**Line-following book picking robot**

**Who needs it and why**
- We run automation demonstrations in libraries and schools, and build and repair our equipment in our own workshop.
- We need a small wheeled robot with an arm that follows a line to a model shelf, takes out a book and lays it down, in full view of visitors.
- Volume: 5 a year.

**Route**
- 19 mm black tape on a level white sheet, with stop marks 90 mm to the left of the line's middle.
- At least 0.15 m/s, and turns on the spot.

**Book and shelf**
- Demonstration books of size A7 (74 × 105 mm), 5 to 10 mm thick, up to 50 g.
- They stand upright, spine outward, on a shelf 100 mm above the floor, with 60 mm free on each side. They may stand 15 mm to either side of their place.
- Reach to the book's middle: 250 mm ahead of the vehicle's front edge, and 150 mm outside its wheels on both sides.
- The vehicle stands still on the line while it picks.
- It turns the book and lays it flat on a tray.
- It must not tip at any reach with a book in hand.

**Size, mass and running time**
- Parked, everything fits within 300 × 300 × 500 mm high.
- No more than 1.5 kg.
- 30 minutes of demonstration on a charge, without a mains lead.

**Surroundings and safety**
- Dry rooms, air up to 35 °C.
- One switch on the vehicle cuts all power.
- It withstands a 10 N sideways knock on the gripper.

**Service**
- Our technicians change any drive or circuit board at a venue with hand tools.

The designer's answer:

**What the shelf and the book demand**

The middle of a 105 mm book on a 100 mm shelf is 152 mm above the floor. It is held by its spine, well ahead of the wheels. Three cases size the robot: the arm stretched level with 50 g, a turn on the spot, and a 10 N knock on a jaw.

**1. Four driven wheels, so that the counterweight works sideways too**

- Two driven wheels and a castor would turn more easily. With the castor on the rear axle's line, 130 mm behind the front axle, the battery at 155 mm would lie beyond it and hold nothing when the arm reaches sideways. Four wheels on a 185 mm track keep 92.5 mm of lever on each side.
- The price is skidding. At 1.3 kg and an assumed friction of 0.7, each wheel needs 1.3 × 9.81 / 4 × 0.7 × 65 / 92.5 × 0.0325 = 0.051 N·m.
- The 1:120 gearmotors give 0.0425 N·m rated and 0.09 N·m at the current limit, so turns are short-time work. The same motor at 1:48 would give about 0.036 N·m and stick.
- At rated torque the speed falls from 80 to 60 rpm: π × 0.065 m × 1 rev/s = 0.20 m/s.

**2. Battery at the back, arm at the front**

- The waist axis stands 17 mm behind the front axle. The 150 g pack hangs under the rear edge.
- About the front axle the pack restores 0.15 × 9.81 × 0.155 = 0.23 N·m. A book at full stretch, 341 mm ahead, takes 0.17 N·m.
- With all masses counted, I estimate that the chassis restores 1.6 times the arm's tipping moment at full forward reach. This must be tested.

**3. Six axes, each driven directly by a hobby servo**

- Turning the whole vehicle could replace the waist, but it would swing the line sensors off the tape, and the wheels have no encoders. The waist turns 90° each way instead.
- Shoulder, elbow and wrist tilt set reach and height. Wrist roll turns the book flat.
- The shoulder is 149 mm above the floor. Links of 120, 90 and 30 mm, and 118 mm to the book's middle, reach 358 mm, which is 293 mm ahead of the plate.

| Axis | Needs, estimated | Rated | Stall |
|---|---|---|---|
| Shoulder | 0.6 N·m | 0.88 | 1.76 |
| Elbow | 0.27 N·m | 0.5 | 1.0 |
| Wrist tilt | 0.085 N·m | 0.1 | 0.2 |

- An ordinary 1 N·m servo at the shoulder would be rated at 0.5 N·m, too little at full stretch. Only this joint gets the stronger digital type.
- Wrist tilt is the tightest axis: the book asks 0.05 × 9.81 × 0.118 = 0.058 N·m, and the gripper the rest. It sets the 50 g limit.

**4. A turntable that does not hang on its servo**

- The waist horn engages 2.6 mm of spline. Taking 0.6 N·m there would mean a couple of about 230 N.
- So the turntable lies on a greased track of 72 mm outside diameter on the base's lid. A keeper ring screwed beneath it reaches under the lid with 0.2 mm of float. Over 69.5 mm the same moment is under 9 N.
- The horn has no centre screw. It only centres and turns the table, and stands 0.7 mm up its spline to take up scatter in the printed heights.

**5. Jaws that stay parallel**

- Jaws swinging on simple pivots could suit one thickness. Between 10 and 5 mm books each would tilt about 2°, or 1.4 mm over a 39 mm pad. The sponge gives only 0.2 mm under load, so most of the pad would lift off.
- Two geared levers and four idler links make a parallelogram for each finger. Levers of 31 mm open the pads to 49 mm, which leaves 19 mm on each side of a 10 mm book.
- The grip stops at 0.25 A, whatever the thickness. That is 0.0625 N·m over two fingers moving 29.3 mm per radian: about 1.1 N a pad.
- With friction of 0.7 the pair holds 1.5 N, against the book's 0.5 N.
- Pivots are 3 mm shoulder screws in reamed 3.03 mm holes. The locknuts seat on the shoulders and leave 0.4 mm of end float.

**6. Processes for five robots a year**

- Arm, base, gripper and battery tray: printed PLA. It needs no moulds, and the prints include the servo seats.
- Deck: 3 mm black acrylic, laser-cut. It insulates under open boards and suits the switch and grommets, which are made for 3 mm panels.
- Wheel and sensor brackets: 1.5 mm aluminium 5052-H32, laser-cut and bent. One wheel bracket serves all four corners.
- Grip pads and battery pad: soft sheet, knife-cut, as chloroprene gives off hydrogen chloride under a laser.
- Servo board: the only circuit board we make. All others are bought modules.

**7. Power, sensing and leads that keep off the tyres**

- An 11.1 V, 2.6 Ah pack feeds a 10 A fuse, one rocker switch and two converters: 6 V for the servos and 8 V, limited to 2.5 A, for the wheel driver. All six servos stalled take 8.7 A of the 10 A available.
- Each servo has its own resettable fuse, chosen for air at 40 °C.
- Three line sensors at 18 mm pitch hang 8.4 mm above the sheet. The marker sensor looks down between the left tyres, 90 mm from the middle.
- Six cable ties hold the arm's leads, two of them beside the shoulder, so that no loop of the arm can reach a tyre.

**Order of assembly**

1. Fit grommets, posts and the under-deck converter to the plate, then the brackets with the line sensor.
2. Build the base: centred waist servo, keeper ring laid on it, lid, turntable. Drive the keeper screws through the floor, then bolt the base to the deck.
3. Fit boards, fuse holder, switch, gearmotors and wheels, then the battery in its tray.
4. Centre the other servos. Add shoulder servo, upper arm, forearm and wrist.
5. Build the gripper with its timing marks facing each other. Slide it into the wrist and close the cheek.
6. Lay the wrist leads in the forearm, close its cover, tie the leads and plug in.

**Service**

- The pack is charged through its plug under the rear edge.
- The waist servo is reached by unbolting the base.
- Spare elbow, wrist and gripper servos need their leads lengthened in the workshop first.
- Spare wheel motors, wheel converters and servo converters get their leads and plug halves there too. The servo converter's two leads to the controller end in crimped pins, which a fine pick frees from the plug that they share with the sensors.

**Check against the brief**

- Line and marks: sensor positions fit; following to be tested.
- Speed: met, 0.20 m/s at rated torque. Turning on the spot: within peak torque, above rated; to be tested.
- Reach: met, 293 mm ahead and 253 mm outside the wheels.
- Books 5 to 10 mm thick, 15 mm out of place: they fit the 49 mm opening, and the open fingers, 41 mm from its middle, fit the 60 − 15 = 45 mm left beside them, but the jaws push 52 mm above the shelf and tip even a 10 mm book where friction exceeds 5 / 52 = 0.1. Missed: a sensor on the gripper must find the spine, so that the waist can centre the jaws first; it loads the wrist tilt.
- 50 g payload: met by calculation without the spine sensor, with little in hand at the wrist tilt; to be worked out again with it and the grip's coupling.
- Laying flat: missed. The lower finger and pad stay beneath, 9 mm deep at the tip and more toward the knuckle, so the book drops at least that far. The tray needs raised strips to carry the book clear of the finger, their height to be worked out. The book lies flat only with the forearm level, and the elbow sinks no lower than the shoulder, so for a 5 mm book their tops must stand at least 149 − 5 / 2 = 146.5 mm above the floor.
- Tipping: estimated margin 1.6 straight ahead; to be tested, sideways too.
- Parked size: about 270 × 254 × 450 mm including wire loops, within the limit; the lower pose that the knock asks for must fit too, and whether the arm keeps it when switched off is to be tested.
- Mass: about 1.3 kg estimated, which leaves 0.2 kg for the changes below; to be weighed.
- Running time: met by calculation. Servos at working current and wheels at their limit take about 39 W; at 90 % conversion, 28.9 Wh lasts 40 minutes.
- One switch: met; both converters and the controller are fed from behind it.
- Air at 35 °C: the fuses allow for it; servo heating to be tested.
- 10 N knock: missed at the waist, wrist roll, wrist tilt and grip. It puts about 1 MPa in the idler links and 20 MPa in the gripper frame's tongue. At full stretch it puts 10 × 0.34 = 3.4 N·m on the waist, whose servo stalls at 1 N·m, so that joint must give way; to be tested. With the wrist bent or rolled by 90°, the pads, 0.10 m from the tilt axis, put 10 × 0.10 = 1.0 N·m on its roll or tilt servo, which stalls at 0.2 N·m. On one jaw of the empty grip, closed to a book's width, it puts 10 × 0.0293 = 0.29 N·m on the grip servo, which stalls at 0.2 N·m too. To spare the gears, all four joints need sprung couplings that give way and return to their place, as a servo reads only its own angle; their torques and room are to be worked out. At the parked pads, 0.43 m up, a lasting 10 N also tips the vehicle: 4.3 N·m against 1.3 × 9.81 × 0.0925 = 1.2 N·m. So the arm must park lower, and the couplings yield before the wheels lift.
- Hand-tool repair: met, with prepared spares. With leads soldered at both ends, the wheel motors and the wheel converter would need an iron at the venue. So four 2 mm bullet plugs part the front motors from the rear ones, and two part the wheel converter from its supply. The leads from the rear motors and the converter to the motor driver end in its screw clamps. In each pair, plug and socket change places between red and black, so that they cannot be crossed.

**Still open**

- No joint has a brake, so the arm can sag when switched off. It needs balance springs at shoulder and elbow, their force to be worked out.
- The marker sensor's leads loop about 43 mm beyond the left tyres, where they can snag. They must be led inward over the deck.

**Hazards to be removed**

- A stalled micro, waist or elbow servo may not trip its fuse, which is sure to trip only at about twice its rating; a jammed joint must be switched off by hand. Each needs a timed cut-out on the servo board before it overheats, its settings to be worked out.
- The boards are open, so a child can touch the hot motor driver. They need a vented cover; its mass and their cooling are to be checked.

**Next**

1. Work the eight changes still named above (spine sensor, tray strips, sprung couplings, lower parked pose, balance springs, marker leads' route, timed cut-outs and vented cover) into the model that follows, which has none of them yet.
2. Hold its release until all eight are settled and the tests named above are passed.

design.py (build123d, millimetres) builds the pieces and their assembly, and ends with product, the parts list, where each made piece names the folder of its shop programs. Its other words: bodies: what moves as one, the first standing still; joins: how the copies of a body hold; joints: a tree, each at 0 in the pose drawn; loops: pins that close a linkage; couples: gears, screws, belts and cables; rolls: how it runs on the floor; cables: drawn only; order: each copy with the way it comes from, and how far; show: about six seconds of the product at work; along: threaded on before the wire is fixed; yearly: how many are made in a year; spec: the ratings, loads, sizes and flows of such a product; drives: what moves each axis; tools: tool points with their payload. Part 1 of 3:

FILE: design.py
"""Line-following book picking robot: a four-wheel deck with a printed six-servo arm. Its front is at -x, its left at -y."""

import math
from types import SimpleNamespace

from build123d import *


LEAN = 24  # upper arm, back from upright
BEND = 70  # forearm, forward from the upper arm's line
ROLL = 3  # wrist, about the forearm
TILT = 54  # gripper, up from the forearm's line
SPREAD = 62  # geared levers, out from the gripper's line

# Fits and fixings
SLIP = 0.25  # a side, round a bought part in a printed pocket
RUN = 0.4  # between printed faces that pass each other
WALL = 1.8  # printed shells and covers
EDGE = 0.6  # chamfer on outer edges and lead-ins
M2_CLEAR, M3_CLEAR = 2.4, 3.4
EAR_PILOT, SMALL_PILOT = 2.2, 1.7  # for tapping screws 2.9 and 2.2
LID_SCREW, COVER_SCREW = (3, 12), (2.5, 10)  # countersunk, cutting their own thread: diameter, length
LID_PILOT, COVER_PILOT = 2.2, 1.8
INSERT_D, INSERT_L = 4, 4  # M3 heat-set insert
NUT_AF, NUT_H, LOCKNUT_H = 5.5, 2.4, 4
M2_AF, M2_NUT_H, M2_LOCKNUT_H = 4, 1.6, 2.2
KEPS_D, KEPS_T = 6.4, 0.6  # the toothed washer that is captive on a keps nut
SMALL_SCREW_L = 8  # tapping screws 2.2 through servo ears and the large horns

# Hobby servos, standard (MG996R pattern) and micro (MG90S pattern); z = 0 is the underside of the ears
BIG = SimpleNamespace(
    length=40.4, width=20, axis=10.1, up=10, down=26.7, ears=54.5, ear_t=2.5, ear_corner=2.5, hole=4.4, hole_x=49.5, hole_y=(-5, 5),
    collar=13, collar_h=1.6, cap=10, spline=5.9, teeth=25, spline_h=3.8, screw=3, lead=4.4, boot=1,
    horn=21, horn_t=2.5, horn_top=16.6, horn_r=7.5, horn_holes=4, horn_turn=45, access=6.4)
MICRO = SimpleNamespace(
    length=22.8, width=12.2, axis=6.1, up=6.8, down=15.9, ears=32.3, ear_t=2.5, ear_corner=1, hole=2.3, hole_x=27.8, hole_y=(0,),
    collar=11.6, collar_h=4, cap=5.6, spline=4.8, teeth=21, spline_h=3, screw=2, lead=3.6, boot=0,
    horn=16, horn_t=1.5, horn_top=15, horn_r=6, horn_holes=2, horn_turn=0, access=4.6)
LEAD_UP, BOOT_H = 4, 2.4  # a servo's lead leaves this far above its bottom; the standard servo's through a boot

# Chassis
PLATE_L, PLATE_W, PLATE_T, PLATE_R = 240, 155, 3, 1.5
DECK_Z = 53  # the plate's top above the floor
UNDER_Z = DECK_Z - PLATE_T
FRONT_AXLE, WHEELBASE, TRACK = -72, 130, 185
AXLES = (FRONT_AXLE, FRONT_AXLE + WHEELBASE)
WHEEL_D, WHEEL_W, RIM_D = 65, 25, 52
AXLE_Z = WHEEL_D / 2
HUB_OUT, HUB_BORE, HUB_WEB = 3, 8, 2  # the hub stands out of the tyre toward the motor
GROMMET_HOLE, GROMMET_BORE, GROMMET_D, GROMMET_LIP = 12, 8, 16, 2
GROMMET_SPOTS = [(-6, -57), (-6, 57), (29, 26)]  # left motors, right motors, battery and line sensors
CLIP_PAD, CLIP_W, CLIP_BORE, CLIP_T = 12, 6, 4.6, 1  # self-adhesive cable clip
CLIP_SPOTS = [(-68, 36), (-10, 36), (40, -44)]  # under the plate
MOUNT_PAD, MOUNT_T, MOUNT_L, MOUNT_BAR = 10, 1, 6, 1.2  # self-adhesive mount for a cable tie
TIE_W, TIE_T, TIE_BUNDLE, TIE_HEAD = 2.5, 1, (5, 4), (4.7, 3.6, 5)
MOUNT_H = MOUNT_T + TIE_T + 0.2 + MOUNT_BAR

# TT gearmotor, 1:120
TT_BOX, TT_W, TT_T, TT_NOSE = 37.6, 22.5, 18.8, 11.3  # gearbox: length, width, thickness, and how far it reaches before the shaft
TT_SHAFT, TT_FLAT, TT_OUT = 5.4, 3.7, 9
TT_HOLE_X, TT_HOLE_PITCH, TT_PEG_X, TT_LUG_X = 20.5, 17.5, 11, 14.3
TT_HOOK_X, TT_TAB_X, TT_END = 16, 48, 53
MOTOR_Y = TRACK / 2 - WHEEL_W / 2 - HUB_OUT + HUB_BORE - TT_OUT - TT_T  # the face that lies on the bracket

SHEET_T, SHEET_R, SHEET_CORNER = 1.5, 1.5, 2
BRACKET_PITCH, BRACKET_SCREW_Y = 28, 70
BRACKET_FLANGE_W, BRACKET_FLANGE_L = 37, 18
BRACKET_W, BRACKET_DROP, BRACKET_SHOULDER = 51, 31, 4
BRACKET_SHAFT_HOLE, BRACKET_PEG_HOLE = 7, 4.5
SENSOR_X, SENSOR_SCREW_Y = -111, 9
HANGER_W, HANGER_H, HANGER_FRONT, HANGER_BACK = 36, 30, 6, 10  # its flanges reach before and behind their screws

# Battery, under the rear as a counterweight
PACK_X, PACK_L, PACK_W, PACK_H = 83, 69, 55, 19
STANDOFF_L, STANDOFF_THREAD = 25, 8
TRAY_FLOOR, TRAY_WALL_H, TRAY_PLAY, TRAY_EAR, TRAY_WINDOW = 2.4, 12, 0.5, 10, (44, 30)
TRAY_BED = 0.6  # the pack lies so much higher than the ears
TRAY_SCREWS = [(x, y) for x in (-20, 20) for y in (-35, 35)]
FOAM_L, FOAM_W, FOAM_T = 20, 24, 8  # squeezed by a third between plate and pack
FOAM_X = PACK_X + 13
XT30_AT, XT30_SIZE, XT30_PITCH = (108, -58), (20, 10.2, 5.2), 5  # XT30 pair under the rear edge, parted to charge the pack
CONVERTER_PLUG_AT, CONVERTER_PLUG_TURN = (122, 29, 82), -50  # a second pair hangs in the servo converter's leads
LEAD_FUSE_AT, LEAD_FUSE_D, LEAD_FUSE_L = (112, 56, 94), 3.4, 14  # sleeved, in the controller's supply lead
TABS = (0.7, TT_T - 0.7)  # a wheel motor's two tabs, from the face on the bracket
BULLET_D, BULLET_L = 3.6, 18  # 2 mm bullet plug in its socket, sleeved
# Two between the motors on the left, two on the right, and two in the wheel converter's supply
BULLETS_AT = [*[(FRONT_AXLE + WHEELBASE / 2, s * (MOTOR_Y + z), 23) for s in (-1, 1) for z in TABS], (80, 46, 29), (68, -45, 30)]

# Boards: where each lies, and its holes from there
BOARD_T, BOARD_POST_L, SPACER_D, SENSOR_SPACER_L, PIN_PITCH = 1.6, 8, 6, 3, 2.54
BOARD_Z = DECK_Z + BOARD_POST_L
UNO_AT, UNO_SIZE, UNO_HOLES = (88.3, 2), (68.6, 53.3), [(14, 2.5), (15.3, 50.7), (66.1, 7.6)]  # Arduino Uno pattern, from its corner
UNO_POST_L = 20  # a USB-B plug of 11.5 x 10.5 x 50 passes 2.8 above the servo board's screw
UNO_DIGITAL_Y, UNO_POWER_Y, UNO_SOCKET_H = 50.8, 2.5, 8.5
UNO_STRIPS = [  # Arduino Uno R3 sockets: first pole, and the poles' names; SDA is the input A4
    ((18.8, UNO_DIGITAL_Y), "SCL SDA AREF GND1 D13 D12 D11 D10 D9 D8".split()), ((45.72, UNO_DIGITAL_Y), "D7 D6 D5 D4 D3 D2 D1 D0".split()),
    ((27.94, UNO_POWER_Y), "NC IOREF RESET 3V3 5V GND2 GND3 VIN".split()), ((50.8, UNO_POWER_Y), "A0 A1 A2 A3 A4 A5".split())]
UNO_POLES = {name: (x + k * PIN_PITCH, y) for (x, y), names in UNO_STRIPS for k, name in enumerate(names)}
UNO_PLUGS = {"Arm plug": ("SCL", "D8"), "Wheel plug": ("D7", "D0"), "Power plug": ("NC", "A5")}  # first and last pole
# Key pegs stop these sockets, and the plugs have a pin at every other pole: turned round or set along its strip, a plug stands on a peg
UNO_KEYS = ["SCL", "AREF", "D1", "IOREF", "RESET", "3V3", "A0", "A4"]
DRIVER_AT, DRIVER_SIZE, DRIVER_HOLES = (96, -22), 43, [(x, y) for x in (-18.5, 18.5) for y in (-18.5, 18.5)]  # L298N module
DRIVER_POWER_AT, DRIVER_MOTOR_AT, DRIVER_HEADER_AT = (17.5, -7.5), (7, 17.5), (18, 8)
TERMINAL_PITCH, TERMINAL_W, TERMINAL_H, TERMINAL_MOUTH = 5, 7.5, 10, 3.5
CONVERTER_AT, CONVERTER_SIZE, CONVERTER_HOLES, CONVERTER_PAD = (106, 31), (23, 48), [(-7.5, 15), (7.5, -15)], (8.5, 21.5)
WHEEL_CONVERTER_AT = (31.5, -12)  # the same module again, under the plate
MARKER_AT, MARKER_SIZE, MARKER_HOLES = (11, -82), (16, 42), [(0, 11)]
DIODE_D, DIODE_H, DIODE_PITCH, DIODE_Y = 5, 8.6, 7, -8  # its emitter and receiver
LINE_SIZE, LINE_PITCH, LINE_HEADER_Y = (18, 64), 18, 26
SWITCH_AT, SWITCH_RIM, SWITCH_CUT, SWITCH_DEPTH = (104, 64), (21, 15, 2), (19.2, 13), 12.5  # KCD1 rocker
SWITCH_TAB_L, SWITCH_TAB_X, SWITCH_TILT = 7.5, (0, 7), 10
FUSE_AT, FUSE_HOLDER, FUSE_EAR, FUSE_SIZE = (28, 66), (10, 20, 12), (15, 1.6), (4, 11, 9)  # mini blade fuse; ear: reach, thickness

# Servo board
SERVO_BOARD_AT, SERVO_BOARD_SIZE, SERVO_BOARD_R = (69, -61), (48, 35), 1
SERVO_POST_L = 15  # lifts the board above the top of the tyre beside it
SERVO_BOARD_HOLES, BOARD_HOLE, PIN_HOLE = [(-20, 13), (20, 13), (20, -10.5)], 3.2, 1
SERVO_HEADERS = [(-13 + 2 * PIN_PITCH * k, -8) for k in range(6)]  # waist to gripper
SIGNAL_HEADER_AT, SIGNAL_PINS, INLET_AT = (1, 13.5), 8, (19, 1.5)  # the board's front end stays low, for the controller's USB plug
PIN, PIN_TAIL, PIN_OUT, PLUG_L = 0.64, 3, 6, 14
SHROUD_H, SHROUD_WALL, SHROUD_PLAY, PLUG_KEY = 7, 0.9, 0.1, 0.8  # a header's shroud takes its plug one way round only
CONTACT_GRIP = 0.02  # a socket's contacts are so much tighter than their pin or blade

# Base
BASE_X, BASE_R, BASE_BACK, BASE_CORNER, BASE_H = -55, 47, 75, 5, 48
LID_T, LID_LEDGE, LID_HOLE = 3, 1.5, 54
TRACK_R, TRACK_W, TRACK_H = 36, 4, 0.8  # the turntable lies on this ring, rubbed smooth and greased; it alone sets the turntable's height
POST_D, POST_R, POST_ANGLE, POST_WEB = 9, 39.5, 40, 3
POST_X, POST_Y = POST_R * math.cos(math.radians(POST_ANGLE)), POST_R * math.sin(math.radians(POST_ANGLE))
BASE_POSTS = [(x, s * y) for s in (-1, 1) for x, y in ((-POST_X, POST_Y), (BASE_BACK - BASE_R + POST_R, POST_R))]
LID_POSTS = [*BASE_POSTS, (POST_X, -POST_Y), (POST_X, POST_Y)]  # four of them hold the lid down round the track
PILLAR_L, BASE_LEAD_Z, BASE_LEAD_HOLE = 9, 9, (10, 5)
VENT_AT, VENT, VENT_PITCH, VENTS = (63, 29.5), (8, 2), 4.5, 3
EXTENSION_AT, EXTENSION_L, EXTENSIONS = (6, -19), 20, 4
LID_TIE_AT = (-10, 34)  # on each side of the lid, where the arm's leads land

# Keeper ring: it is screwed under the turntable, and its greased flange bears under the lid when the arm leans out
KEEPER_R, KEEPER_BORE, KEEPER_FLANGE_R, KEEPER_FLANGE_T = 26, 30, 33.5, 2.4
KEEPER_FLOAT = 0.2  # under the lid; lid and ring are printed in whole layers of this height
KEEPER_H = KEEPER_FLANGE_T + KEEPER_FLOAT + LID_T + TRACK_H
KEEPER_PITCH, KEEPER_ACCESS, KEEPER_BOSS_D = 29, 8, 7  # its screws are driven through holes in the base's floor
KEEPER_SCREWS = [(sx * KEEPER_PITCH / 2, sy * KEEPER_PITCH / 2) for sx in (-1, 1) for sy in (-1, 1)]
KEEPER_PEGS, PEG_D, PEG_H = [(s * (KEEPER_BORE / 2 + KEEPER_R) / 2, 0) for s in (-1, 1)], 4, 2.6
SPLINE_FLOAT = 0.7  # the waist horn has no centre screw: it stands this far up its spline, which centres and turns it, and takes up the heights' scatter

# Turntable and tower
TABLE_Z = BASE_H + TRACK_H  # its underside, above the deck
TABLE_R, TABLE_T = 44, 4.8
SHOULDER_H = 96  # above the deck
TOWER_AXIS = SHOULDER_H - TABLE_Z
JOINT_R = 21  # head of the tower, and both barrels of the elbow
TOWER_FOOT, TOWER_LEFT, TOWER_RIGHT = 32, -28, 11
TOWER_FLOOR = TABLE_T + 2  # thick enough for the horn's screws
TOWER_ROOM = [(22, TOWER_FLOOR), (14, TOWER_AXIS - 6), (14, TOWER_AXIS + 11), (7.5, TOWER_AXIS + 17.5)]  # half of it
TOWER_SCREWS = [(s * x, z) for s in (-1, 1) for x, z in ((26, 9.5), (17.3, TOWER_AXIS))]
TOWER_SLOT_AT, CABLE_SLOT = (14.5, 16), (10, 4.5)  # a servo plug passes
TOWER_VENT_Z, TOWER_VENT, TOWER_VENT_PITCH, TOWER_VENTS = 39.5, (26, 2.5), 5.5, 6  # louvres that cool the shoulder servo
TOWER_TIE_Z = 60  # the wrist leads are tied just above the shoulder's axis
SHOULDER_SERVO_Y = TOWER_RIGHT - BIG.up

# Upper arm
UPPER_L, UPPER_T, UPPER_ROOT_R, UPPER_Y = 120, 26, 20, -2  # its left face lies at UPPER_Y from the waist axis
UPPER_STEP_Y, UPPER_STEP_R = 15, 36  # relief for the tower's head
ELBOW_SERVO_Y = 11
UPPER_TIE_Z = 16  # the elbow's lead is tied just above the shoulder's axis
UPPER_BOSS_D, UPPER_SCREWS, UPPER_RIB_Z = 7, [(0, 44), (-14.8, 112), (14.8, 112)], 79

# Forearm
FORE_L, FORE_T, FORE_Y = 90, 26, -14
FORE_BACK, FORE_BLEND = (12, 15.5), 10  # height of its back above the axis, at the elbow and at the flare
FORE_BELLY, CHIN_ANGLE = 24, 105  # deep enough for the roll servo's ear
FLARE_Z, COLLAR_R, COLLAR_L = 66, 18.5, 6
FORE_ROOM_END, FORE_BOSS_Y, FORE_BOSS_Z = 57, 3, 12
FORE_SCREWS = [(-12, -12), (12, -12), (-20, 61)]
FORE_SLOTS, SLOT_THROAT = [(0, 30), (-6, 50)], 2  # leads out, leads in; they slip in from the cover's edge
FORE_TIE_Z = 14
ROLL_SHIFT = 4.2  # the roll servo goes in so far to the right, where its lead passes the ear screw's seat, and is then pushed home

# Wrist
WRIST_L, WRIST_GAP, WRIST_DISC_R, WRIST_DISC_Z = 30, 0.6, 18, 5
WRIST_W, WRIST_NOSE = 28, 11
CHEEK_Y, FORK_Y = 5, -6.5  # inner faces of the fork
CHEEK_SCREWS, CHEEK_SEAT, CHEEK_PIN_D, CHEEK_PIN_L = [(-6, 12), (6, 12)], 4, 6, 3.3
TONGUE_Y = -WRIST_W / 2 - MICRO.ear_t + MICRO.horn_top  # the tongue's face on the tilt horn

# Gripper: x across, y along it from the tilt axis, z through the frame
FRAME_T, TONGUE_R, TONGUE_T, TONGUE_END = 8, 9, 6, 17
FRAME_OUTLINE = [(8, 14.5), (26, 21), (26, 39), (10, 45), (10, 56)]  # half of it
GEAR_Y, MODULE, TEETH, BACKLASH, PRESSURE_ANGLE, BARE_ANGLE = 30, 1.25, 22, 0.3, 20, 40
GEAR_X = MODULE * TEETH / 2
MARK_TOOTH, MARK_R, MARK_D, MARK_DEPTH = 4, 10.3, 2, 0.4  # timing marks: a tooth of the drive lever and its gap in the driven one
PIVOT_D, PIVOT_L, PIVOT_HEAD, PIVOT_THREAD = 3, 16, (5, 2), (2, 4.5)  # shoulder screw: its nut seats on the shoulder, and leaves the links RUN of end float
PIVOT_HOLE, PIVOT_LEAD_IN = 3.03, 0.3  # reamed
LEVER_L, LEVER_ROOT, LINK_W = 31, 12, 8
LEVER_T = PIVOT_L - FRAME_T - RUN
LINK_T = LEVER_T / 2
IDLER_X, IDLER_AHEAD = 5.5, 21
HORN_SEAT = MICRO.horn_top - MICRO.ear_t - FRAME_T - RUN  # depth of the horn in the drive lever
CAP_RELIEF_D, CAP_RELIEF = 20, 0.6  # clears the servo's gear cap
FINGER_L, FINGER_BOSS, FINGER_TIP_T, FINGER_TIP_W, FINGER_FLARE = 62, 4.5, 6, 12, (27, 42)
PAD_IN, PAD_T, PAD_L, PAD_MARGIN = 19, 3, 40, 0.5  # soft sponge rubber, whose face lies PAD_IN inside the finger's pivot
PAD_Y = FINGER_L - PAD_L / 2
TOE = 0.5  # degrees; the pivots' play and the finger's spring take it up, so that a loaded pad lies flat
OVERTRAVEL = 3  # the levers close so much further than the pads meet, to squeeze the thinnest book
SPREAD_MAX = 75
SPREAD_SHUT = math.degrees(math.asin((PAD_IN - OVERTRAVEL / 2 - GEAR_X) / LEVER_L))

# The rated load is a demonstration book of size A7, taken upright by its spine and right to the back of the pads.
# It asks 0.085 N m of the wrist tilt, and twists in the pads with 0.008 N m
BOOK_W, BOOK_T, BOOK_KG = 74, 10, 0.05
PAD_GIVE = 0.2
SPREAD_BOOK = math.degrees(math.asin((PAD_IN + BOOK_T / 2 - PAD_GIVE - GEAR_X) / LEVER_L))
GRIP_Y = GEAR_Y + LEVER_L * math.cos(math.radians(SPREAD_BOOK)) + FINGER_L - PAD_L + BOOK_W / 2  # the tool point, at the book's middle

ABOVE, BELOW = (Align.CENTER, Align.CENTER, Align.MIN), (Align.CENTER, Align.CENTER, Align.MAX)
FLIP = Rot(180, 0, 0)


def side(y):
    """The plane at y, in which a sketch is drawn as (x, z). It faces -y."""
    return Plane.XZ.offset(-y)


def both_sides(half):
    return [*half, *[(-x, y) for x, y in reversed(half)]]


def polar(r, degrees):
    return r * math.cos(math.radians(degrees)), r * math.sin(math.radians(degrees))


def circles(spots, d):
    with BuildSketch() as holes:
        with Locations(*spots):
            Circle(d / 2)
    return holes.sketch


def servo_middle(servo):
    return servo.axis - servo.length / 2


def ear_holes(servo):
    return [(servo_middle(servo) + s * servo.hole_x / 2, y) for s in (-1, 1) for y in servo.hole_y]


def horn_holes(servo):
    return [polar(servo.horn_r, servo.horn_turn + k * 360 / servo.horn_holes) for k in range(servo.horn_holes)]


def servo_window(servo, length=None, notch=0):
    """The opening for a servo's case, or for its ears, about the output's axis; the notch lets the lead pass."""
    with BuildSketch() as window:
        with Locations((servo_middle(servo), 0)):
            Rectangle((length or servo.length) + 2 * SLIP, servo.width + 2 * SLIP)
        if notch:
            with Locations((servo.axis, 0)):
                Rectangle(2 * notch, servo.lead)
    return window.sketch


def frame(origin, z, x):
    return Plane(origin, x_dir=x, z_dir=z).location


# Each servo in the link that carries it
WAIST_SERVO = Pos(0, 0, TABLE_Z - BIG.horn_top - SPLINE_FLOAT)
SHOULDER_SERVO = frame((0, SHOULDER_SERVO_Y, TOWER_AXIS), (0, 1, 0), (0, 0, 1))
ELBOW_SERVO = frame((0, ELBOW_SERVO_Y, UPPER_L), (0, -1, 0), (0, 0, 1))
ROLL_SERVO = Pos(0, 0, FORE_L + WRIST_GAP - MICRO.horn_top)
TILT_SERVO = frame((0, TONGUE_Y - MICRO.horn_top, WRIST_L), (0, 1, 0), (0, 0, 1))
GRIP_SERVO = Pos(-GEAR_X, GEAR_Y, -MICRO.ear_t) * Rot(0, 0, 180)

# Each board on the deck, and the screws that hold them
UNO = Pos(*UNO_AT, DECK_Z + UNO_POST_L) * Rot(0, 0, 90)
DRIVER, CONVERTER, MARKER = (Pos(*spot, BOARD_Z) for spot in (DRIVER_AT, CONVERTER_AT, MARKER_AT))
SERVO_BOARD = Pos(*SERVO_BOARD_AT, DECK_Z + SERVO_POST_L)
WHEEL_CONVERTER = Pos(*WHEEL_CONVERTER_AT, UNDER_Z - BOARD_POST_L) * Rot(0, 180, 0)
DECK_POSTS = [board * Pos(*hole, -BOARD_POST_L) for board, holes in ((DRIVER, DRIVER_HOLES), (CONVERTER, CONVERTER_HOLES), (MARKER, MARKER_HOLES)) for hole in holes]
SERVO_POSTS = [SERVO_BOARD * Pos(*hole, -SERVO_POST_L) for hole in SERVO_BOARD_HOLES]
UNO_POSTS = [UNO * Pos(*hole, -UNO_POST_L) for hole in UNO_HOLES]
UNDER_POSTS = [WHEEL_CONVERTER * Pos(*hole, -BOARD_POST_L) for hole in CONVERTER_HOLES]
POSTS = [(post, length) for posts, length in ((DECK_POSTS, BOARD_POST_L), (SERVO_POSTS, SERVO_POST_L), (UNO_POSTS, UNO_POST_L), (UNDER_POSTS, BOARD_POST_L)) for post in posts]
BOARD_SPOTS = [tuple(post.position)[:2] for post, _ in POSTS]
BRACKET_SPOTS = [(x + dx, s * BRACKET_SCREW_Y) for x in AXLES for s in (-1, 1) for dx in (-BRACKET_PITCH / 2, BRACKET_PITCH / 2)]
SENSOR_SPOTS = [(SENSOR_X, s * SENSOR_SCREW_Y) for s in (-1, 1)]
BASE_SPOTS = [(BASE_X + x, y) for x, y in BASE_POSTS]
TRAY_SPOTS = [(PACK_X + x, y) for x, y in TRAY_SCREWS]
FUSE_SPOT = (FUSE_AT[0], FUSE_AT[1] - FUSE_EAR[0])


# ---------------------------------------------------------------- chassis

def make_chassis_plate():
    with BuildPart() as plate:
        with BuildSketch():
            RectangleRounded(PLATE_L, PLATE_W, PLATE_R)
            with Locations(*BRACKET_SPOTS, *SENSOR_SPOTS, *BASE_SPOTS, *TRAY_SPOTS, *BOARD_SPOTS, FUSE_SPOT):
                Circle(M3_CLEAR / 2, mode=Mode.SUBTRACT)
            with Locations(*GROMMET_SPOTS):
                Circle(GROMMET_HOLE / 2, mode=Mode.SUBTRACT)
            with Locations(SWITCH_AT):
                Rectangle(*SWITCH_CUT, mode=Mode.SUBTRACT)
        extrude(amount=PLATE_T)
    return plate.part


def motor_bracket_upright():
    """The face that carries the gearmotor, as (x, z) under the plate. Its holes are doubled, so that one bracket serves all four corners."""
    axle = AXLE_Z - UNDER_Z
    with BuildSketch() as upright:
        with Locations((0, -(BRACKET_DROP + BRACKET_SHOULDER) / 2)):
            RectangleRounded(BRACKET_W, BRACKET_DROP - BRACKET_SHOULDER, SHEET_CORNER)
        with Locations((0, -SHEET_T - SHEET_R)):
            Rectangle(BRACKET_FLANGE_W, BRACKET_SHOULDER, align=(Align.CENTER, Align.MAX))
        with Locations((0, axle)):
            Circle(BRACKET_SHAFT_HOLE / 2, mode=Mode.SUBTRACT)
            with GridLocations(2 * TT_PEG_X, 0, 2, 1):
                Circle(BRACKET_PEG_HOLE / 2, mode=Mode.SUBTRACT)
            with GridLocations(2 * TT_HOLE_X, TT_HOLE_PITCH, 2, 2):
                Circle(M3_CLEAR / 2, mode=Mode.SUBTRACT)
    return upright.sketch


def motor_bracket_flange():
    with BuildSketch() as flange:
        with Locations((0, SHEET_R)):
            Rectangle(BRACKET_FLANGE_W, BRACKET_FLANGE_L - SHEET_R, align=(Align.CENTER, Align.MIN))
        fillet(flange.vertices().group_by(Axis.Y)[-1], SHEET_CORNER)
        with Locations((0, BRACKET_SCREW_Y - MOTOR_Y)):
            with GridLocations(BRACKET_PITCH, 0, 2, 1):
                Circle(M3_CLEAR / 2, mode=Mode.SUBTRACT)
    return flange.sketch


def make_motor_bracket():
    with BuildPart() as bracket:
        with BuildSketch(Plane.YZ):  # the bend
            with Locations((SHEET_R, -SHEET_T - SHEET_R)):
                Circle(SHEET_R + SHEET_T)
                Circle(SHEET_R, mode=Mode.SUBTRACT)
                Rectangle(SHEET_R + SHEET_T, SHEET_R + SHEET_T, align=(Align.MAX, Align.MIN), mode=Mode.INTERSECT)
        extrude(amount=BRACKET_FLANGE_W / 2, both=True)
        extrude(motor_bracket_flange(), amount=-SHEET_T)
        extrude(side(0) * motor_bracket_upright(), amount=SHEET_T)
    return bracket.part


def make_sensor_bracket():
    """A channel that hangs the line sensors 8 mm above the floor."""
    with BuildPart() as bracket:
        with BuildSketch(Plane.XZ) as section:
            with Locations((-HANGER_FRONT, -HANGER_H / 2)):
                Rectangle(HANGER_FRONT + HANGER_BACK + SHEET_T, HANGER_H, align=(Align.MIN, Align.CENTER))
                Rectangle(HANGER_FRONT + HANGER_BACK, HANGER_H - 2 * SHEET_T, align=(Align.MIN, Align.CENTER), mode=Mode.SUBTRACT)
            fillet(section.vertices().group_by(Axis.X)[-1], SHEET_R + SHEET_T)
            fillet(section.vertices().filter_by_position(Axis.X, HANGER_BACK - 0.1, HANGER_BACK + 0.1), SHEET_R)
        extrude(amount=HANGER_W / 2, both=True)
        fillet(bracket.edges().filter_by(Axis.Z).group_by(Axis.X)[0], SHEET_CORNER)
        extrude(circles([(0, y) for _, y in SENSOR_SPOTS], M3_CLEAR), amount=-HANGER_H, mode=Mode.SUBTRACT)
    return bracket.part


def make_battery_tray():
    inside = (PACK_L + 2 * TRAY_PLAY, PACK_W + 2 * TRAY_PLAY)
    with BuildPart() as tray:
        with BuildSketch():  # floor and ears
            RectangleRounded(inside[0] + 2 * WALL, inside[1] + 2 * WALL, 3)
            with Locations(*[(x, 0) for x, y in TRAY_SCREWS if y > 0]):
                SlotCenterToCenter(2 * TRAY_SCREWS[-1][1], TRAY_EAR, rotation=90)
            RectangleRounded(*TRAY_WINDOW, 5, mode=Mode.SUBTRACT)
            with Locations(*TRAY_SCREWS):
                Circle(M3_CLEAR / 2, mode=Mode.SUBTRACT)
        extrude(amount=-TRAY_FLOOR)
        with BuildSketch():
            RectangleRounded(*inside, 3 - WALL)
            RectangleRounded(*TRAY_WINDOW, 5, mode=Mode.SUBTRACT)
        extrude(amount=TRAY_BED)
        with BuildSketch():
            RectangleRounded(inside[0] + 2 * WALL, inside[1] + 2 * WALL, 3)
            RectangleRounded(*inside, 3 - WALL, mode=Mode.SUBTRACT)
        extrude(amount=TRAY_WALL_H)
        chamfer(tray.faces().sort_by(Axis.Z)[-1].inner_wires().edges(), EDGE)
    return tray.part


def make_battery_pad():
    with BuildPart() as pad:
        with BuildSketch():
            RectangleRounded(FOAM_L, FOAM_W, 3)
        extrude(amount=FOAM_T)
    return pad.part


def header_pins(spot, count, along):
    return [(spot[0] + along[0] * step, spot[1] + along[1] * step) for step in (PIN_PITCH * (k - (count - 1) / 2) for k in range(count))]


def make_servo_board():
    with BuildPart() as board:
        with BuildSketch():
            RectangleRounded(*SERVO_BOARD_SIZE, SERVO_BOARD_R)
            with Locations(*SERVO_BOARD_HOLES):
                Circle(BOARD_HOLE / 2, mode=Mode.SUBTRACT)
            with Locations(*[pin for spot in SERVO_HEADERS for pin in header_pins(spot, 3, (0, 1))], *header_pins(SIGNAL_HEADER_AT, SIGNAL_PINS, (1, 0))):
                Circle(PIN_HOLE / 2, mode=Mode.SUBTRACT)
        extrude(amount=BOARD_T)
    return board.part


# ---------------------------------------------------------------- base and turntable

def base_outline(inset=0):
    r, back = BASE_R - inset, BASE_BACK - inset
    with BuildSketch() as outline:
        with BuildLine():
            ThreePointArc((0, r), (-r, 0), (0, -r))
            Polyline((0, -r), (back, -r), (back, r), (0, r))
        make_face()
        fillet(outline.vertices().group_by(Axis.X)[-1], BASE_CORNER - inset)
    return outline.sketch


def make_base():
    seat, ears = BASE_H - LID_T, WAIST_SERVO.position.Z
    with BuildPart() as base:
        extrude(base_outline(), amount=BASE_H)
        chamfer(base.faces().sort_by(Axis.Z)[-1].edges(), EDGE)
        room = ((WALL, WALL), (seat - 3 * LID_LEDGE, WALL), (seat - LID_LEDGE, WALL + LID_LEDGE), (seat, WALL + LID_LEDGE))
        loft([Pos(0, 0, z) * base_outline(inset) for z, inset in room], ruled=True, mode=Mode.SUBTRACT)  # the lid's ledge grows out of the wall
        extrude(Pos(0, 0, seat) * base_outline(WALL), amount=LID_T, mode=Mode.SUBTRACT)
        with BuildSketch():  # posts, webbed to the wall
            for x, y in LID_POSTS:
                with Locations(Location((x, y), math.degrees(math.atan2(y, min(x, 0))))):
                    Circle(POST_D / 2)
                    Rectangle(BASE_R - math.hypot(min(x, 0), y) - WALL / 2, POST_WEB, align=(Align.MIN, Align.CENTER))
        extrude(amount=seat)
        with BuildSketch():  # pillars under the waist servo's ears
            with Locations((servo_middle(BIG), 0)):
                RectangleRounded(BIG.length + 2 * PILLAR_L, BIG.width, 2)
        extrude(amount=ears)
        extrude(Pos(0, 0, WALL) * servo_window(BIG, notch=PILLAR_L), amount=ears, mode=Mode.SUBTRACT)
        extrude(WAIST_SERVO * circles(ear_holes(BIG), EAR_PILOT), amount=-9, mode=Mode.SUBTRACT)
        extrude(Pos(0, 0, seat) * circles(LID_POSTS, LID_PILOT), amount=-LID_SCREW[1], mode=Mode.SUBTRACT)
        extrude(circles(BASE_POSTS, INSERT_D), amount=INSERT_L + 2.5, mode=Mode.SUBTRACT)
        extrude(circles(KEEPER_SCREWS, KEEPER_ACCESS), amount=WALL, mode=Mode.SUBTRACT)
        with BuildSketch(Plane.YZ.offset(BASE_BACK)):  # the waist lead leaves at the rear
            with Locations((0, BASE_LEAD_Z)):
                SlotOverall(*BASE_LEAD_HOLE, rotation=90)
        extrude(amount=-WALL, mode=Mode.SUBTRACT)
    return base.part


def make_base_lid():
    with BuildPart() as lid:
        extrude(base_outline(WALL + SLIP), amount=LID_T)
        with BuildSketch(Plane.XY.offset(LID_T)):
            Circle(TRACK_R)
            Circle(TRACK_R - TRACK_W, mode=Mode.SUBTRACT)
        extrude(amount=TRACK_H)
        with BuildSketch():
            Circle(LID_HOLE / 2)
            with Locations(*[(VENT_AT[0], s * VENT_AT[1]) for s in (-1, 1)]):
                with GridLocations(VENT_PITCH, 0, VENTS, 1):
                    SlotOverall(*VENT, rotation=90)
        extrude(amount=LID_T, mode=Mode.SUBTRACT)
        chamfer(lid.faces().sort_by(Axis.Z)[0].inner_wires().sort_by(SortBy.LENGTH)[-1].edges(), EDGE)
        with Locations(*[(x, y, LID_T) for x, y in LID_POSTS]):
            CounterSinkHole(LID_SCREW[0] / 2 + 0.2, LID_SCREW[0], counter_sink_angle=90)
    return lid.part


def make_keeper_ring():
    """It passes up through the lid, clear of its bore, and two pegs set it to the turntable."""
    with BuildPart() as ring:
        Cylinder(KEEPER_FLANGE_R, KEEPER_FLANGE_T, align=ABOVE)
        Cylinder(KEEPER_R, KEEPER_H, align=ABOVE)
        Hole(KEEPER_BORE / 2)
        chamfer(ring.faces().sort_by(Axis.Z)[-1].outer_wire().edges(), EDGE)
        extrude(Pos(0, 0, KEEPER_H) * circles(KEEPER_PEGS, PEG_D), amount=PEG_H)
        chamfer(ring.edges().group_by(Axis.Z)[-1], EDGE)
        with Locations(*[Pos(spot) * FLIP for spot in KEEPER_SCREWS]):
            CounterSinkHole(LID_SCREW[0] / 2 + 0.2, LID_SCREW[0], counter_sink_angle=90)
    return ring.part


def tower_outline(foot=TABLE_T):
    """A round head on flanks that spread down to the turntable."""
    reach = math.hypot(TOWER_FOOT, TOWER_AXIS - TABLE_T)
    rise = math.degrees(math.acos(JOINT_R / reach) - math.atan2(TOWER_AXIS - TABLE_T, TOWER_FOOT))
    x, z = polar(JOINT_R, rise)
    with BuildSketch() as outline:
        with BuildLine():
            ThreePointArc((x, TOWER_AXIS + z), (0, TOWER_AXIS + JOINT_R), (-x, TOWER_AXIS + z))
            Polyline((-x, TOWER_AXIS + z), (-TOWER_FOOT, foot), (TOWER_FOOT, foot), (x, TOWER_AXIS + z))
        make_face()
    return outline.sketch


def make_turntable():
    wall, open_side = SHOULDER_SERVO_Y + BIG.ear_t, TOWER_LEFT + WALL
    with BuildPart() as table:
        extrude(side(TOWER_RIGHT) * tower_outline(), amount=TOWER_RIGHT - open_side)
        chamfer(table.faces().sort_by(Axis.Y)[-1].edges().sort_by(Axis.Z)[1:], EDGE)
        with BuildSketch(side(wall)):  # room for the shoulder servo, whose ears lie against the right wall
            Polygon(*both_sides(TOWER_ROOM), align=None)
        extrude(amount=wall - open_side, mode=Mode.SUBTRACT)
        extrude(SHOULDER_SERVO * servo_window(BIG), amount=BIG.up, mode=Mode.SUBTRACT)
        extrude(SHOULDER_SERVO * circles(ear_holes(BIG), EAR_PILOT), amount=BIG.up, mode=Mode.SUBTRACT)
        extrude(side(open_side) * circles(TOWER_SCREWS, COVER_PILOT), amount=-COVER_SCREW[1], mode=Mode.SUBTRACT)
        Cylinder(TABLE_R, TABLE_T, align=ABOVE)
        chamfer(table.edges().filter_by(GeomType.CIRCLE).group_by(SortBy.RADIUS)[-1], EDGE)
        extrude(Pos(0, 0, TOWER_AXIS) * circles([(0, 0)], BIG.access), amount=JOINT_R, mode=Mode.SUBTRACT)  # the tower's vent
        extrude(circles(horn_holes(BIG), SMALL_PILOT), amount=TOWER_FLOOR, mode=Mode.SUBTRACT)
        with BuildSketch():  # bosses for the two keeper screws that lie beside the tower
            with Locations(*[(x, y) for x, y in KEEPER_SCREWS if y > TOWER_RIGHT]):
                SlotCenterPoint((0, -KEEPER_BOSS_D / 2), (0, 0), KEEPER_BOSS_D)
        extrude(amount=TOWER_FLOOR)
        extrude(circles(KEEPER_SCREWS, LID_PILOT), amount=TOWER_FLOOR, mode=Mode.SUBTRACT)
        extrude(circles(KEEPER_PEGS, PEG_D + 2 * SLIP), amount=PEG_H + EDGE, mode=Mode.SUBTRACT)
    return table.part


def make_tower_cover():
    with BuildPart() as cover:
        extrude(side(0) * tower_outline(TABLE_T + SLIP), amount=WALL)
        chamfer(cover.faces().sort_by(Axis.Y)[0].edges(), EDGE)
        with BuildSketch(side(0)):
            with Locations(TOWER_SLOT_AT):
                SlotOverall(*CABLE_SLOT, rotation=90)
            with Locations((0, TOWER_VENT_Z)):
                with GridLocations(0, TOWER_VENT_PITCH, 1, TOWER_VENTS):
                    SlotOverall(*TOWER_VENT)
        extrude(amount=WALL, mode=Mode.SUBTRACT)
        with Locations(side(-WALL)):
            with Locations(*TOWER_SCREWS):
                CounterSinkHole(COVER_SCREW[0] / 2 + 0.2, COVER_SCREW[0], counter_sink_angle=90)
    return cover.part


# ---------------------------------------------------------------- upper arm and forearm

def tapered_link(root, tip, length):
    """Two circles, at the origin and at length up the sketch, and their common tangents."""
    lean = math.degrees(math.asin((root - tip) / length))
    (x0, y0), (x1, y1) = polar(root, lean), polar(tip, lean)
    with BuildSketch() as outline:
        with BuildLine():
            ThreePointArc((-x0, y0), (0, -root), (x0, y0))
            Line((x0, y0), (x1, length + y1))
            ThreePointArc((x1, length + y1), (0, length + tip), (-x1, length + y1))
            Line((-x1, length + y1), (-x0, y0))
        make_face()
    return outline.sketch


def make_upper_arm():
    horn = SHOULDER_SERVO_Y + BIG.horn_top - UPPER_Y
    with BuildPart() as arm:
        extrude(side(UPPER_T) * tapered_link(UPPER_ROOT_R, JOINT_R, UPPER_L), amount=UPPER_T - WALL)
        chamfer(arm.faces().sort_by(Axis.Y)[-1].edges(), EDGE)
        extrude(side(UPPER_STEP_Y) * circles([(0, 0)], 2 * UPPER_STEP_R), amount=UPPER_STEP_Y, mode=Mode.SUBTRACT)
        with BuildSketch(side(UPPER_T - WALL)):  # the hollow, less its rib and the cover's bosses
            add(tapered_link(UPPER_ROOT_R - WALL, JOINT_R - WALL, UPPER_L))
            Circle(UPPER_STEP_R + WALL, mode=Mode.SUBTRACT)
            with Locations((0, UPPER_RIB_Z)):
                Rectangle(2 * JOINT_R, WALL, mode=Mode.SUBTRACT)
            with Locations(*[Location((x, z), math.degrees(math.atan2(0, x)) if x else -90) for x, z in UPPER_SCREWS]):
                SlotCenterPoint((UPPER_BOSS_D / 2, 0), (0, 0), UPPER_BOSS_D, mode=Mode.SUBTRACT)
        extrude(amount=UPPER_T, mode=Mode.SUBTRACT)
        with BuildSketch(side(ELBOW_SERVO_Y)):  # seats for the elbow servo's ears
            with Locations((0, UPPER_L + servo_middle(BIG))):
                Rectangle(BIG.width, BIG.length + 2 * (PILLAR_L + WALL))
            add(tapered_link(UPPER_ROOT_R - WALL, JOINT_R - WALL, UPPER_L), mode=Mode.INTERSECT)
        extrude(amount=ELBOW_SERVO_Y - UPPER_T + WALL)
        extrude(ELBOW_SERVO * servo_window(BIG, notch=2.5), amount=-UPPER_T, mode=Mode.SUBTRACT)
        extrude(ELBOW_SERVO * circles(ear_holes(BIG), EAR_PILOT), amount=-9, mode=Mode.SUBTRACT)
        extrude(side(WALL) * circles(UPPER_SCREWS, COVER_PILOT), amount=-COVER_SCREW[1], mode=Mode.SUBTRACT)
        extrude(side(horn) * circles([(0, 0)], BIG.horn + 2 * SLIP), amount=horn, mode=Mode.SUBTRACT)  # the shoulder horn's seat
        chamfer(arm.edges().filter_by(GeomType.CIRCLE).filter_by(lambda e: abs(e.radius - BIG.horn / 2 - SLIP) < 0.01).sort_by(Axis.Y)[0], EDGE)
        extrude(side(horn) * circles(horn_holes(BIG), SMALL_PILOT), amount=-UPPER_T, mode=Mode.SUBTRACT)
        extrude(side(horn) * circles([(0, 0)], BIG.access), amount=-UPPER_T, mode=Mode.SUBTRACT)
    return arm.part


def make_upper_arm_cover():
    with BuildPart() as cover:
        with BuildSketch(side(WALL)):
            add(tapered_link(UPPER_ROOT_R, JOINT_R, UPPER_L))
            Circle(UPPER_STEP_R, mode=Mode.SUBTRACT)
        extrude(amount=WALL)
        chamfer(cover.faces().sort_by(Axis.Y)[0].edges(), EDGE)
        extrude(ELBOW_SERVO * servo_window(BIG), amount=ELBOW_SERVO_Y, mode=Mode.SUBTRACT)
        with Locations(side(0)):
            with Locations(*UPPER_SCREWS):
                CounterSinkHole(COVER_SCREW[0] / 2 + 0.2, COVER_SCREW[0], counter_sink_angle=90)
    return cover.part


def forearm_outline(end=FLARE_Z):
    """The elbow's barrel, blended into a slimmer back and a straight belly."""
    with BuildSketch() as outline:
        Circle(JOINT_R)
        Polygon((-JOINT_R, 0), (FORE_BACK[0], 0), (FORE_BACK[1], end), (-FORE_BELLY, end), align=None)
        fillet(outline.vertices().sort_by_distance((FORE_BACK[0], JOINT_R, 0))[0], FORE_BLEND)
    return outline.sketch


def flare_section(share):
    """A section of the flare, which blends the shank's rectangle (0) into the round collar with its chin (1)."""
    half, (cx, cy) = FORE_T / 2, polar(COLLAR_R, CHIN_ANGLE)
    chin = cy + (FORE_BELLY + cx) / math.tan(math.radians(CHIN_ANGLE))
    shank = [(FORE_BACK[1], 0), (FORE_BACK[1], half), (0, half), (cx, half), (-FORE_BELLY, half)]
    collar = [(COLLAR_R, 0), polar(COLLAR_R, 45), (0, COLLAR_R), (cx, cy), (-FORE_BELLY, chin)]
    ease, z = share ** 2 * (3 - 2 * share), FLARE_Z + share * (FORE_L - COLLAR_L - FLARE_Z)
    right = [Vector(*a, z) * (1 - ease) + Vector(*b, z) * ease for a, b in zip(shank, collar)]
    left = [Vector(point.X, -point.Y, z) for point in right]
    rounds = [Edge.make_three_point_arc(a, middle, b) if share else Edge.make_line(a, b) for a, middle, b in (left[3:0:-1], (left[1], right[0], right[1]), right[1:4])]
    flats = [Edge.make_line(a, b) for a, b in ((right[3], right[4]), (right[4], left[4]), (left[4], left[3]))]
    return Face(Wire(rounds + flats))


def roll_pocket(length=None):
    with BuildSketch() as pocket:
        with Locations((0, 0), (0, ROLL_SHIFT)):
            add(servo_window(MICRO, length))
    return pocket.sketch


def make_forearm():
    half, open_side, inner, back = FORE_T / 2, WALL - FORE_T / 2, JOINT_R - WALL, FORE_BACK[0] - WALL
    horn, ears = ELBOW_SERVO_Y - BIG.horn_top - FORE_Y, ROLL_SERVO.position.Z
    with BuildPart() as arm:
        extrude(side(half) * forearm_outline(), amount=FORE_T - WALL)
        chamfer(arm.faces().sort_by(Axis.Y)[-1].edges().sort_by(Axis.Z)[:-1], EDGE)
        with BuildSketch(side(half - WALL)):  # the hollow, gabled at the elbow so that it prints standing on the collar
            Polygon((0, -inner), (inner, 0), (back + 1, FORE_BOSS_Z), (back + 3, FORE_ROOM_END), (WALL + EDGE - FORE_BELLY, FORE_ROOM_END), (-inner, 0), align=None)
        hollow = extrude(amount=FORE_T, mode=Mode.PRIVATE)
        with BuildSketch(Plane.YZ):  # its floor rises behind the elbow horn
            Polygon((-half, -inner), (FORE_BOSS_Y, -inner), (FORE_BOSS_Y, FORE_BOSS_Z), (half, FORE_BOSS_Z + half - FORE_BOSS_Y), (half, FLARE_Z), (-half, FLARE_Z), align=None)
        add(hollow & extrude(amount=FORE_BELLY, both=True, mode=Mode.PRIVATE), mode=Mode.SUBTRACT)
        loft([flare_section(k / 4) for k in range(5)])
        extrude(flare_section(1), amount=COLLAR_L, dir=(0, 0, 1))
        chamfer(arm.faces().sort_by(Axis.Z)[-1].edges(), EDGE)
        with BuildSketch(side(horn)):  # the elbow horn's seat, with a peak for printing
            Circle(BIG.horn / 2 + SLIP)
            with Locations(Rot(0, 0, -135)):
                Rectangle(BIG.horn / 2 + SLIP, BIG.horn / 2 + SLIP, align=Align.MIN)
        extrude(amount=-half, mode=Mode.SUBTRACT)
        extrude(side(horn) * circles(horn_holes(BIG), SMALL_PILOT), amount=half, mode=Mode.SUBTRACT)
        extrude(side(horn) * circles([(0, 0)], BIG.access), amount=half, mode=Mode.SUBTRACT)
        extrude(side(open_side) * circles(FORE_SCREWS, COVER_PILOT), amount=-COVER_SCREW[1], mode=Mode.SUBTRACT)
        extrude(ROLL_SERVO * roll_pocket(MICRO.ears), amount=MICRO.horn_top, mode=Mode.SUBTRACT)  # the roll servo goes in from the front
        extrude(ROLL_SERVO * roll_pocket(), amount=FORE_ROOM_END - ears, mode=Mode.SUBTRACT)
        extrude(ROLL_SERVO * circles(ear_holes(MICRO), SMALL_PILOT), amount=FORE_ROOM_END - ears, mode=Mode.SUBTRACT)
        with Locations((MICRO.axis, ROLL_SHIFT, FORE_ROOM_END)):  # its lead's way in, beside the ear screw
            Box(MICRO.ears - MICRO.length + 2 * SLIP, MICRO.lead + 2 * SLIP, ears - FORE_ROOM_END, align=ABOVE, mode=Mode.SUBTRACT)
        with Locations((MICRO.axis, ROLL_SHIFT / 2, FORE_ROOM_END)):  # room for the lead behind the seat
            Box(2 * (back + 3 - MICRO.axis), MICRO.lead + ROLL_SHIFT + 2, ears - FORE_ROOM_END - 8, align=ABOVE, mode=Mode.SUBTRACT)
        with BuildSketch(Plane.XZ):  # room for the roll horn
            room = MICRO.horn / 2 + 1
            Polygon((0, FORE_L), (0, FORE_L - 4 - room), (room, FORE_L - 4), (room, FORE_L), align=None)
        revolve(axis=Axis.Z, mode=Mode.SUBTRACT)
    return arm.part


def make_forearm_cover():
    with BuildPart() as cover:
        extrude(side(0) * forearm_outline(FLARE_Z - SLIP), amount=WALL)
        chamfer(cover.faces().sort_by(Axis.Y)[0].edges().sort_by(Axis.Z)[:-1], EDGE)
        with BuildSketch(side(0)):
            with Locations(*FORE_SLOTS):
                SlotOverall(*CABLE_SLOT)
                Rectangle(FORE_BELLY, SLOT_THROAT, align=(Align.MAX, Align.CENTER))
        extrude(amount=WALL, mode=Mode.SUBTRACT)
        with Locations(side(-WALL)):
            with Locations(*FORE_SCREWS):
                CounterSinkHole(COVER_SCREW[0] / 2 + 0.2, COVER_SCREW[0], counter_sink_angle=90)
    return cover.part


# ---------------------------------------------------------------- wrist

def wrist_outline(foot):
    with BuildSketch() as outline:
        with BuildLine():
            ThreePointArc((WRIST_NOSE, WRIST_L), (0, WRIST_L + WRIST_NOSE), (-WRIST_NOSE, WRIST_L))
            Polyline((-WRIST_NOSE, WRIST_L), (-WRIST_NOSE, foot), (WRIST_NOSE, foot), (WRIST_NOSE, WRIST_L))
        make_face()
    return outline.sketch


def make_wrist():
    with BuildPart() as wrist:
        with Locations((0, 0, WRIST_GAP)):
            Cylinder(WRIST_DISC_R, WRIST_DISC_Z - WRIST_GAP, align=ABOVE)
        chamfer(wrist.edges().filter_by(GeomType.CIRCLE).sort_by(Axis.Z)[0], EDGE)
        extrude(side(CHEEK_Y) * wrist_outline(WRIST_DISC_Z), amount=CHEEK_Y + WRIST_W / 2)
        with BuildSketch(side(FORK_Y)):  # the fork's gap
            with Locations((0, WRIST_L - WRIST_NOSE)):
                Rectangle(3 * WRIST_NOSE, 3 * WRIST_NOSE, align=(Align.CENTER, Align.MIN))
        extrude(amount=-WRIST_W, mode=Mode.SUBTRACT)
        extrude(TILT_SERVO * servo_window(MICRO), amount=MICRO.ear_t + WRIST_W / 2 + FORK_Y, mode=Mode.SUBTRACT)
        extrude(TILT_SERVO * circles(ear_holes(MICRO), SMALL_PILOT), amount=SMALL_SCREW_L + 1, mode=Mode.SUBTRACT)
        extrude(side(CHEEK_Y) * circles(CHEEK_SCREWS, SMALL_PILOT), amount=7, mode=Mode.SUBTRACT)
        extrude(circles([(0, 0)], MICRO.access), amount=WRIST_L - WRIST_NOSE, mode=Mode.SUBTRACT)
        extrude(circles(horn_holes(MICRO), SMALL_PILOT), amount=7, mode=Mode.SUBTRACT)
    return wrist.part


def make_wrist_cheek():
    """Closes the fork; its pin carries the gripper opposite the tilt servo."""
    with BuildPart() as cheek:
        extrude(side(WRIST_W / 2) * wrist_outline(WRIST_DISC_Z + SLIP), amount=WRIST_W / 2 - CHEEK_Y)
        chamfer(cheek.faces().sort_by(Axis.Y)[-1].edges(), EDGE)
        extrude(side(CHEEK_Y) * circles([(0, WRIST_L)], CHEEK_PIN_D), amount=CHEEK_PIN_L)
        chamfer(cheek.faces().sort_by(Axis.Y)[0].edges(), EDGE / 2)
        with Locations(*[frame((x, WRIST_W / 2, z), (0, 1, 0), (1, 0, 0)) for x, z in CHEEK_SCREWS]):
            CounterBoreHole(1.25, 2.4, WRIST_W / 2 - CHEEK_Y - CHEEK_SEAT)
    return cheek.part


# ---------------------------------------------------------------- gripper

FRAME_PIVOTS = [(GEAR_X, GEAR_Y), (-IDLER_X, GEAR_Y + IDLER_AHEAD), (IDLER_X, GEAR_Y + IDLER_AHEAD)]
LINK_PIVOTS = [(0, 0), (0, LEVER_L)]
FINGER_PIVOTS = [(0, 0), (IDLER_X - GEAR_X, IDLER_AHEAD)]

MARK_ANGLE = MARK_TOOTH * 360 / TEETH


def pivot_holes(spots, top):
    """Holes for the shoulder screws, with a lead-in on the side that they come from."""
    with BuildPart() as holes:
        with Locations(*[(x, y, top) for x, y in spots]):
            Cylinder(PIVOT_HOLE / 2, PIVOT_L, align=BELOW)
            Cone(PIVOT_HOLE / 2, PIVOT_HOLE / 2 + PIVOT_LEAD_IN, PIVOT_LEAD_IN, align=BELOW)
    return holes.part


def make_gripper_frame():
    tongue = Plane.YZ.offset(TONGUE_Y)
    with BuildPart() as plate:
        with BuildSketch() as outline:
            Polygon(*both_sides(FRAME_OUTLINE), align=None)
            fillet(outline.vertices(), 4)
        extrude(amount=FRAME_T)
        add(pivot_holes(FRAME_PIVOTS, FRAME_T), mode=Mode.SUBTRACT)
        with BuildSketch(tongue):  # the tongue that turns in the wrist's fork, with a flat heel for printing
            heel = TONGUE_R * math.tan(math.radians(22.5))
            x, z = polar(TONGUE_R, 45)
            with BuildLine():
                ThreePointArc((x, TONGUE_R + z), (-x, TONGUE_R + z), (-x, TONGUE_R - z))
                Polyline((-x, TONGUE_R - z), (-heel, 0), (TONGUE_END, 0), (TONGUE_END, FRAME_T / 2), (TONGUE_END - 2.5, FRAME_T - 1), (x, TONGUE_R + z))
            make_face()
        extrude(amount=TONGUE_T)
        extrude(tongue * circles([(0, TONGUE_R)], CHEEK_PIN_D + 2 * SLIP), amount=TONGUE_T, mode=Mode.SUBTRACT)
        extrude(tongue * circles([(y, TONGUE_R + z) for y, z in horn_holes(MICRO)], SMALL_PILOT), amount=TONGUE_T, mode=Mode.SUBTRACT)
        extrude(GRIP_SERVO * servo_window(MICRO), amount=MICRO.ear_t + FRAME_T, mode=Mode.SUBTRACT)
        extrude(GRIP_SERVO * circles(ear_holes(MICRO), SMALL_PILOT), amount=MICRO.ear_t + FRAME_T, mode=Mode.SUBTRACT)
    return plate.part


def geared_lever_outline(first_tooth):
    """Involute teeth round the hub, left off where the lever leaves along +y."""
    pitch, tip, root = GEAR_X, GEAR_X + MODULE, GEAR_X - 1.25 * MODULE
    base = pitch * math.cos(math.radians(PRESSURE_ANGLE))

    def half_tooth(r):
        roll = [math.tan(a) - a for a in (math.radians(PRESSURE_ANGLE), math.acos(base / max(r, base)))]
        return math.degrees((math.pi * MODULE - BACKLASH) / (4 * pitch) + roll[0] - roll[1])

    with BuildSketch() as tooth:
        with BuildLine():
            for s in (-1, 1):
                Line(polar(root - 1, s * half_tooth(base)), polar(base, s * half_tooth(base)))
                ThreePointArc(*[polar(r, s * half_tooth(r)) for r in (base, pitch, tip)])
            for r, half in ((tip, half_tooth(tip)), (root - 1, half_tooth(base))):
                ThreePointArc(polar(r, -half), (r, 0), polar(r, half))
        make_face()
    turns = [first_tooth + k * 360 / TEETH for k in range(TEETH)]
    with BuildSketch() as outline:
        Circle(root)
        with Locations(*[Rot(0, 0, turn) for turn in turns if abs((turn + 90) % 360 - 180) > BARE_ANGLE]):
            add(tooth.sketch)
        add(tapered_link(LEVER_ROOT / 2, LINK_W / 2, LEVER_L))
    return outline.sketch


def make_drive_lever():
    with BuildPart() as lever:
        extrude(geared_lever_outline(0), amount=LEVER_T)
        Cylinder(CAP_RELIEF_D / 2, CAP_RELIEF, align=ABOVE, mode=Mode.SUBTRACT)
        Cylinder(MICRO.horn / 2 + SLIP, HORN_SEAT, align=ABOVE, mode=Mode.SUBTRACT)
        extrude(circles([(0, 0)], MICRO.access), amount=LEVER_T, mode=Mode.SUBTRACT)
        extrude(circles(horn_holes(MICRO), M2_CLEAR), amount=LEVER_T, mode=Mode.SUBTRACT)
        add(pivot_holes(LINK_PIVOTS[1:], LEVER_T), mode=Mode.SUBTRACT)
        extrude(Pos(0, 0, LEVER_T) * circles([polar(MARK_R, -MARK_ANGLE)], MARK_D), amount=-MARK_DEPTH, mode=Mode.SUBTRACT)
    return lever.part


def make_driven_lever():
    with BuildPart() as lever:
        extrude(geared_lever_outline(180 / TEETH), amount=LEVER_T)
        add(pivot_holes(LINK_PIVOTS, LEVER_T), mode=Mode.SUBTRACT)
        extrude(Pos(0, 0, LEVER_T) * circles([polar(MARK_R, 180 + MARK_ANGLE)], MARK_D), amount=-MARK_DEPTH, mode=Mode.SUBTRACT)
    return lever.part


def make_idler_link():
    with BuildPart() as link:
        with BuildSketch():
            with Locations((0, LEVER_L / 2)):
                SlotCenterToCenter(LEVER_L, LINK_W, rotation=90)
        extrude(amount=LINK_T)
        add(pivot_holes(LINK_PIVOTS, LINK_T), mode=Mode.SUBTRACT)
    return link.part


def make_right_finger():
    """About its pivot on the lever. It widens toward the tip, on the side away from the gears."""
    knuckle, face, toe = FINGER_PIVOTS[1], PAD_T - PAD_IN, PAD_L / 2 * math.tan(math.radians(TOE))
    slant = math.degrees(math.atan2(-knuckle[0], knuckle[1]))
    x, y = polar(FINGER_BOSS, slant)
    with BuildPart() as finger:
        with BuildSketch(Plane.XY.offset(FRAME_T)):
            with BuildLine():
                ThreePointArc((-x, -y), (y, -x), (x, y))
                Polyline((x, y), (face + FINGER_TIP_T + 1, FINGER_FLARE[1]), (face + FINGER_TIP_T, FINGER_L), (face - toe, FINGER_L), (face + toe, FINGER_L - PAD_L), (-x, -y))
            make_face()
        extrude(amount=-FINGER_TIP_W)
        add(pivot_holes(FINGER_PIVOTS, FRAME_T), mode=Mode.SUBTRACT)
        with BuildSketch(Plane.YZ):
            Polygon((-2 * FINGER_BOSS, FRAME_T - FINGER_TIP_W), (FINGER_FLARE[1], FRAME_T - FINGER_TIP_W), (FINGER_FLARE[0], 0), (-2 * FINGER_BOSS, 0), align=None)
        extrude(amount=PAD_IN, both=True, mode=Mode.SUBTRACT)
        chamfer(finger.faces().sort_by(Axis.Y)[-1].edges().sort_by(Axis.X)[1:], EDGE)
    return finger.part


def make_left_finger():
    with BuildPart() as finger:
        add(make_right_finger())
        mirror(about=Plane.YZ, mode=Mode.REPLACE)
    return finger.part


def make_grip_pad():
    """It follows the finger's inner face from the knuckle to the tip, and is turned over for the other finger."""
    end, gear_side, wide = PAD_L / 2 - PAD_MARGIN, FRAME_T - PAD_MARGIN, FRAME_T - FINGER_TIP_W + PAD_MARGIN
    with BuildPart() as pad:
        with BuildSketch() as outline:
            Polygon((gear_side, -end), (gear_side, end), (wide, end), (wide, FINGER_FLARE[1] - PAD_Y), (PAD_MARGIN, FINGER_FLARE[0] - PAD_Y), (PAD_MARGIN, -end), align=None)
            fillet(outline.vertices(), 1)
        extrude(amount=PAD_T)
    return pad.part
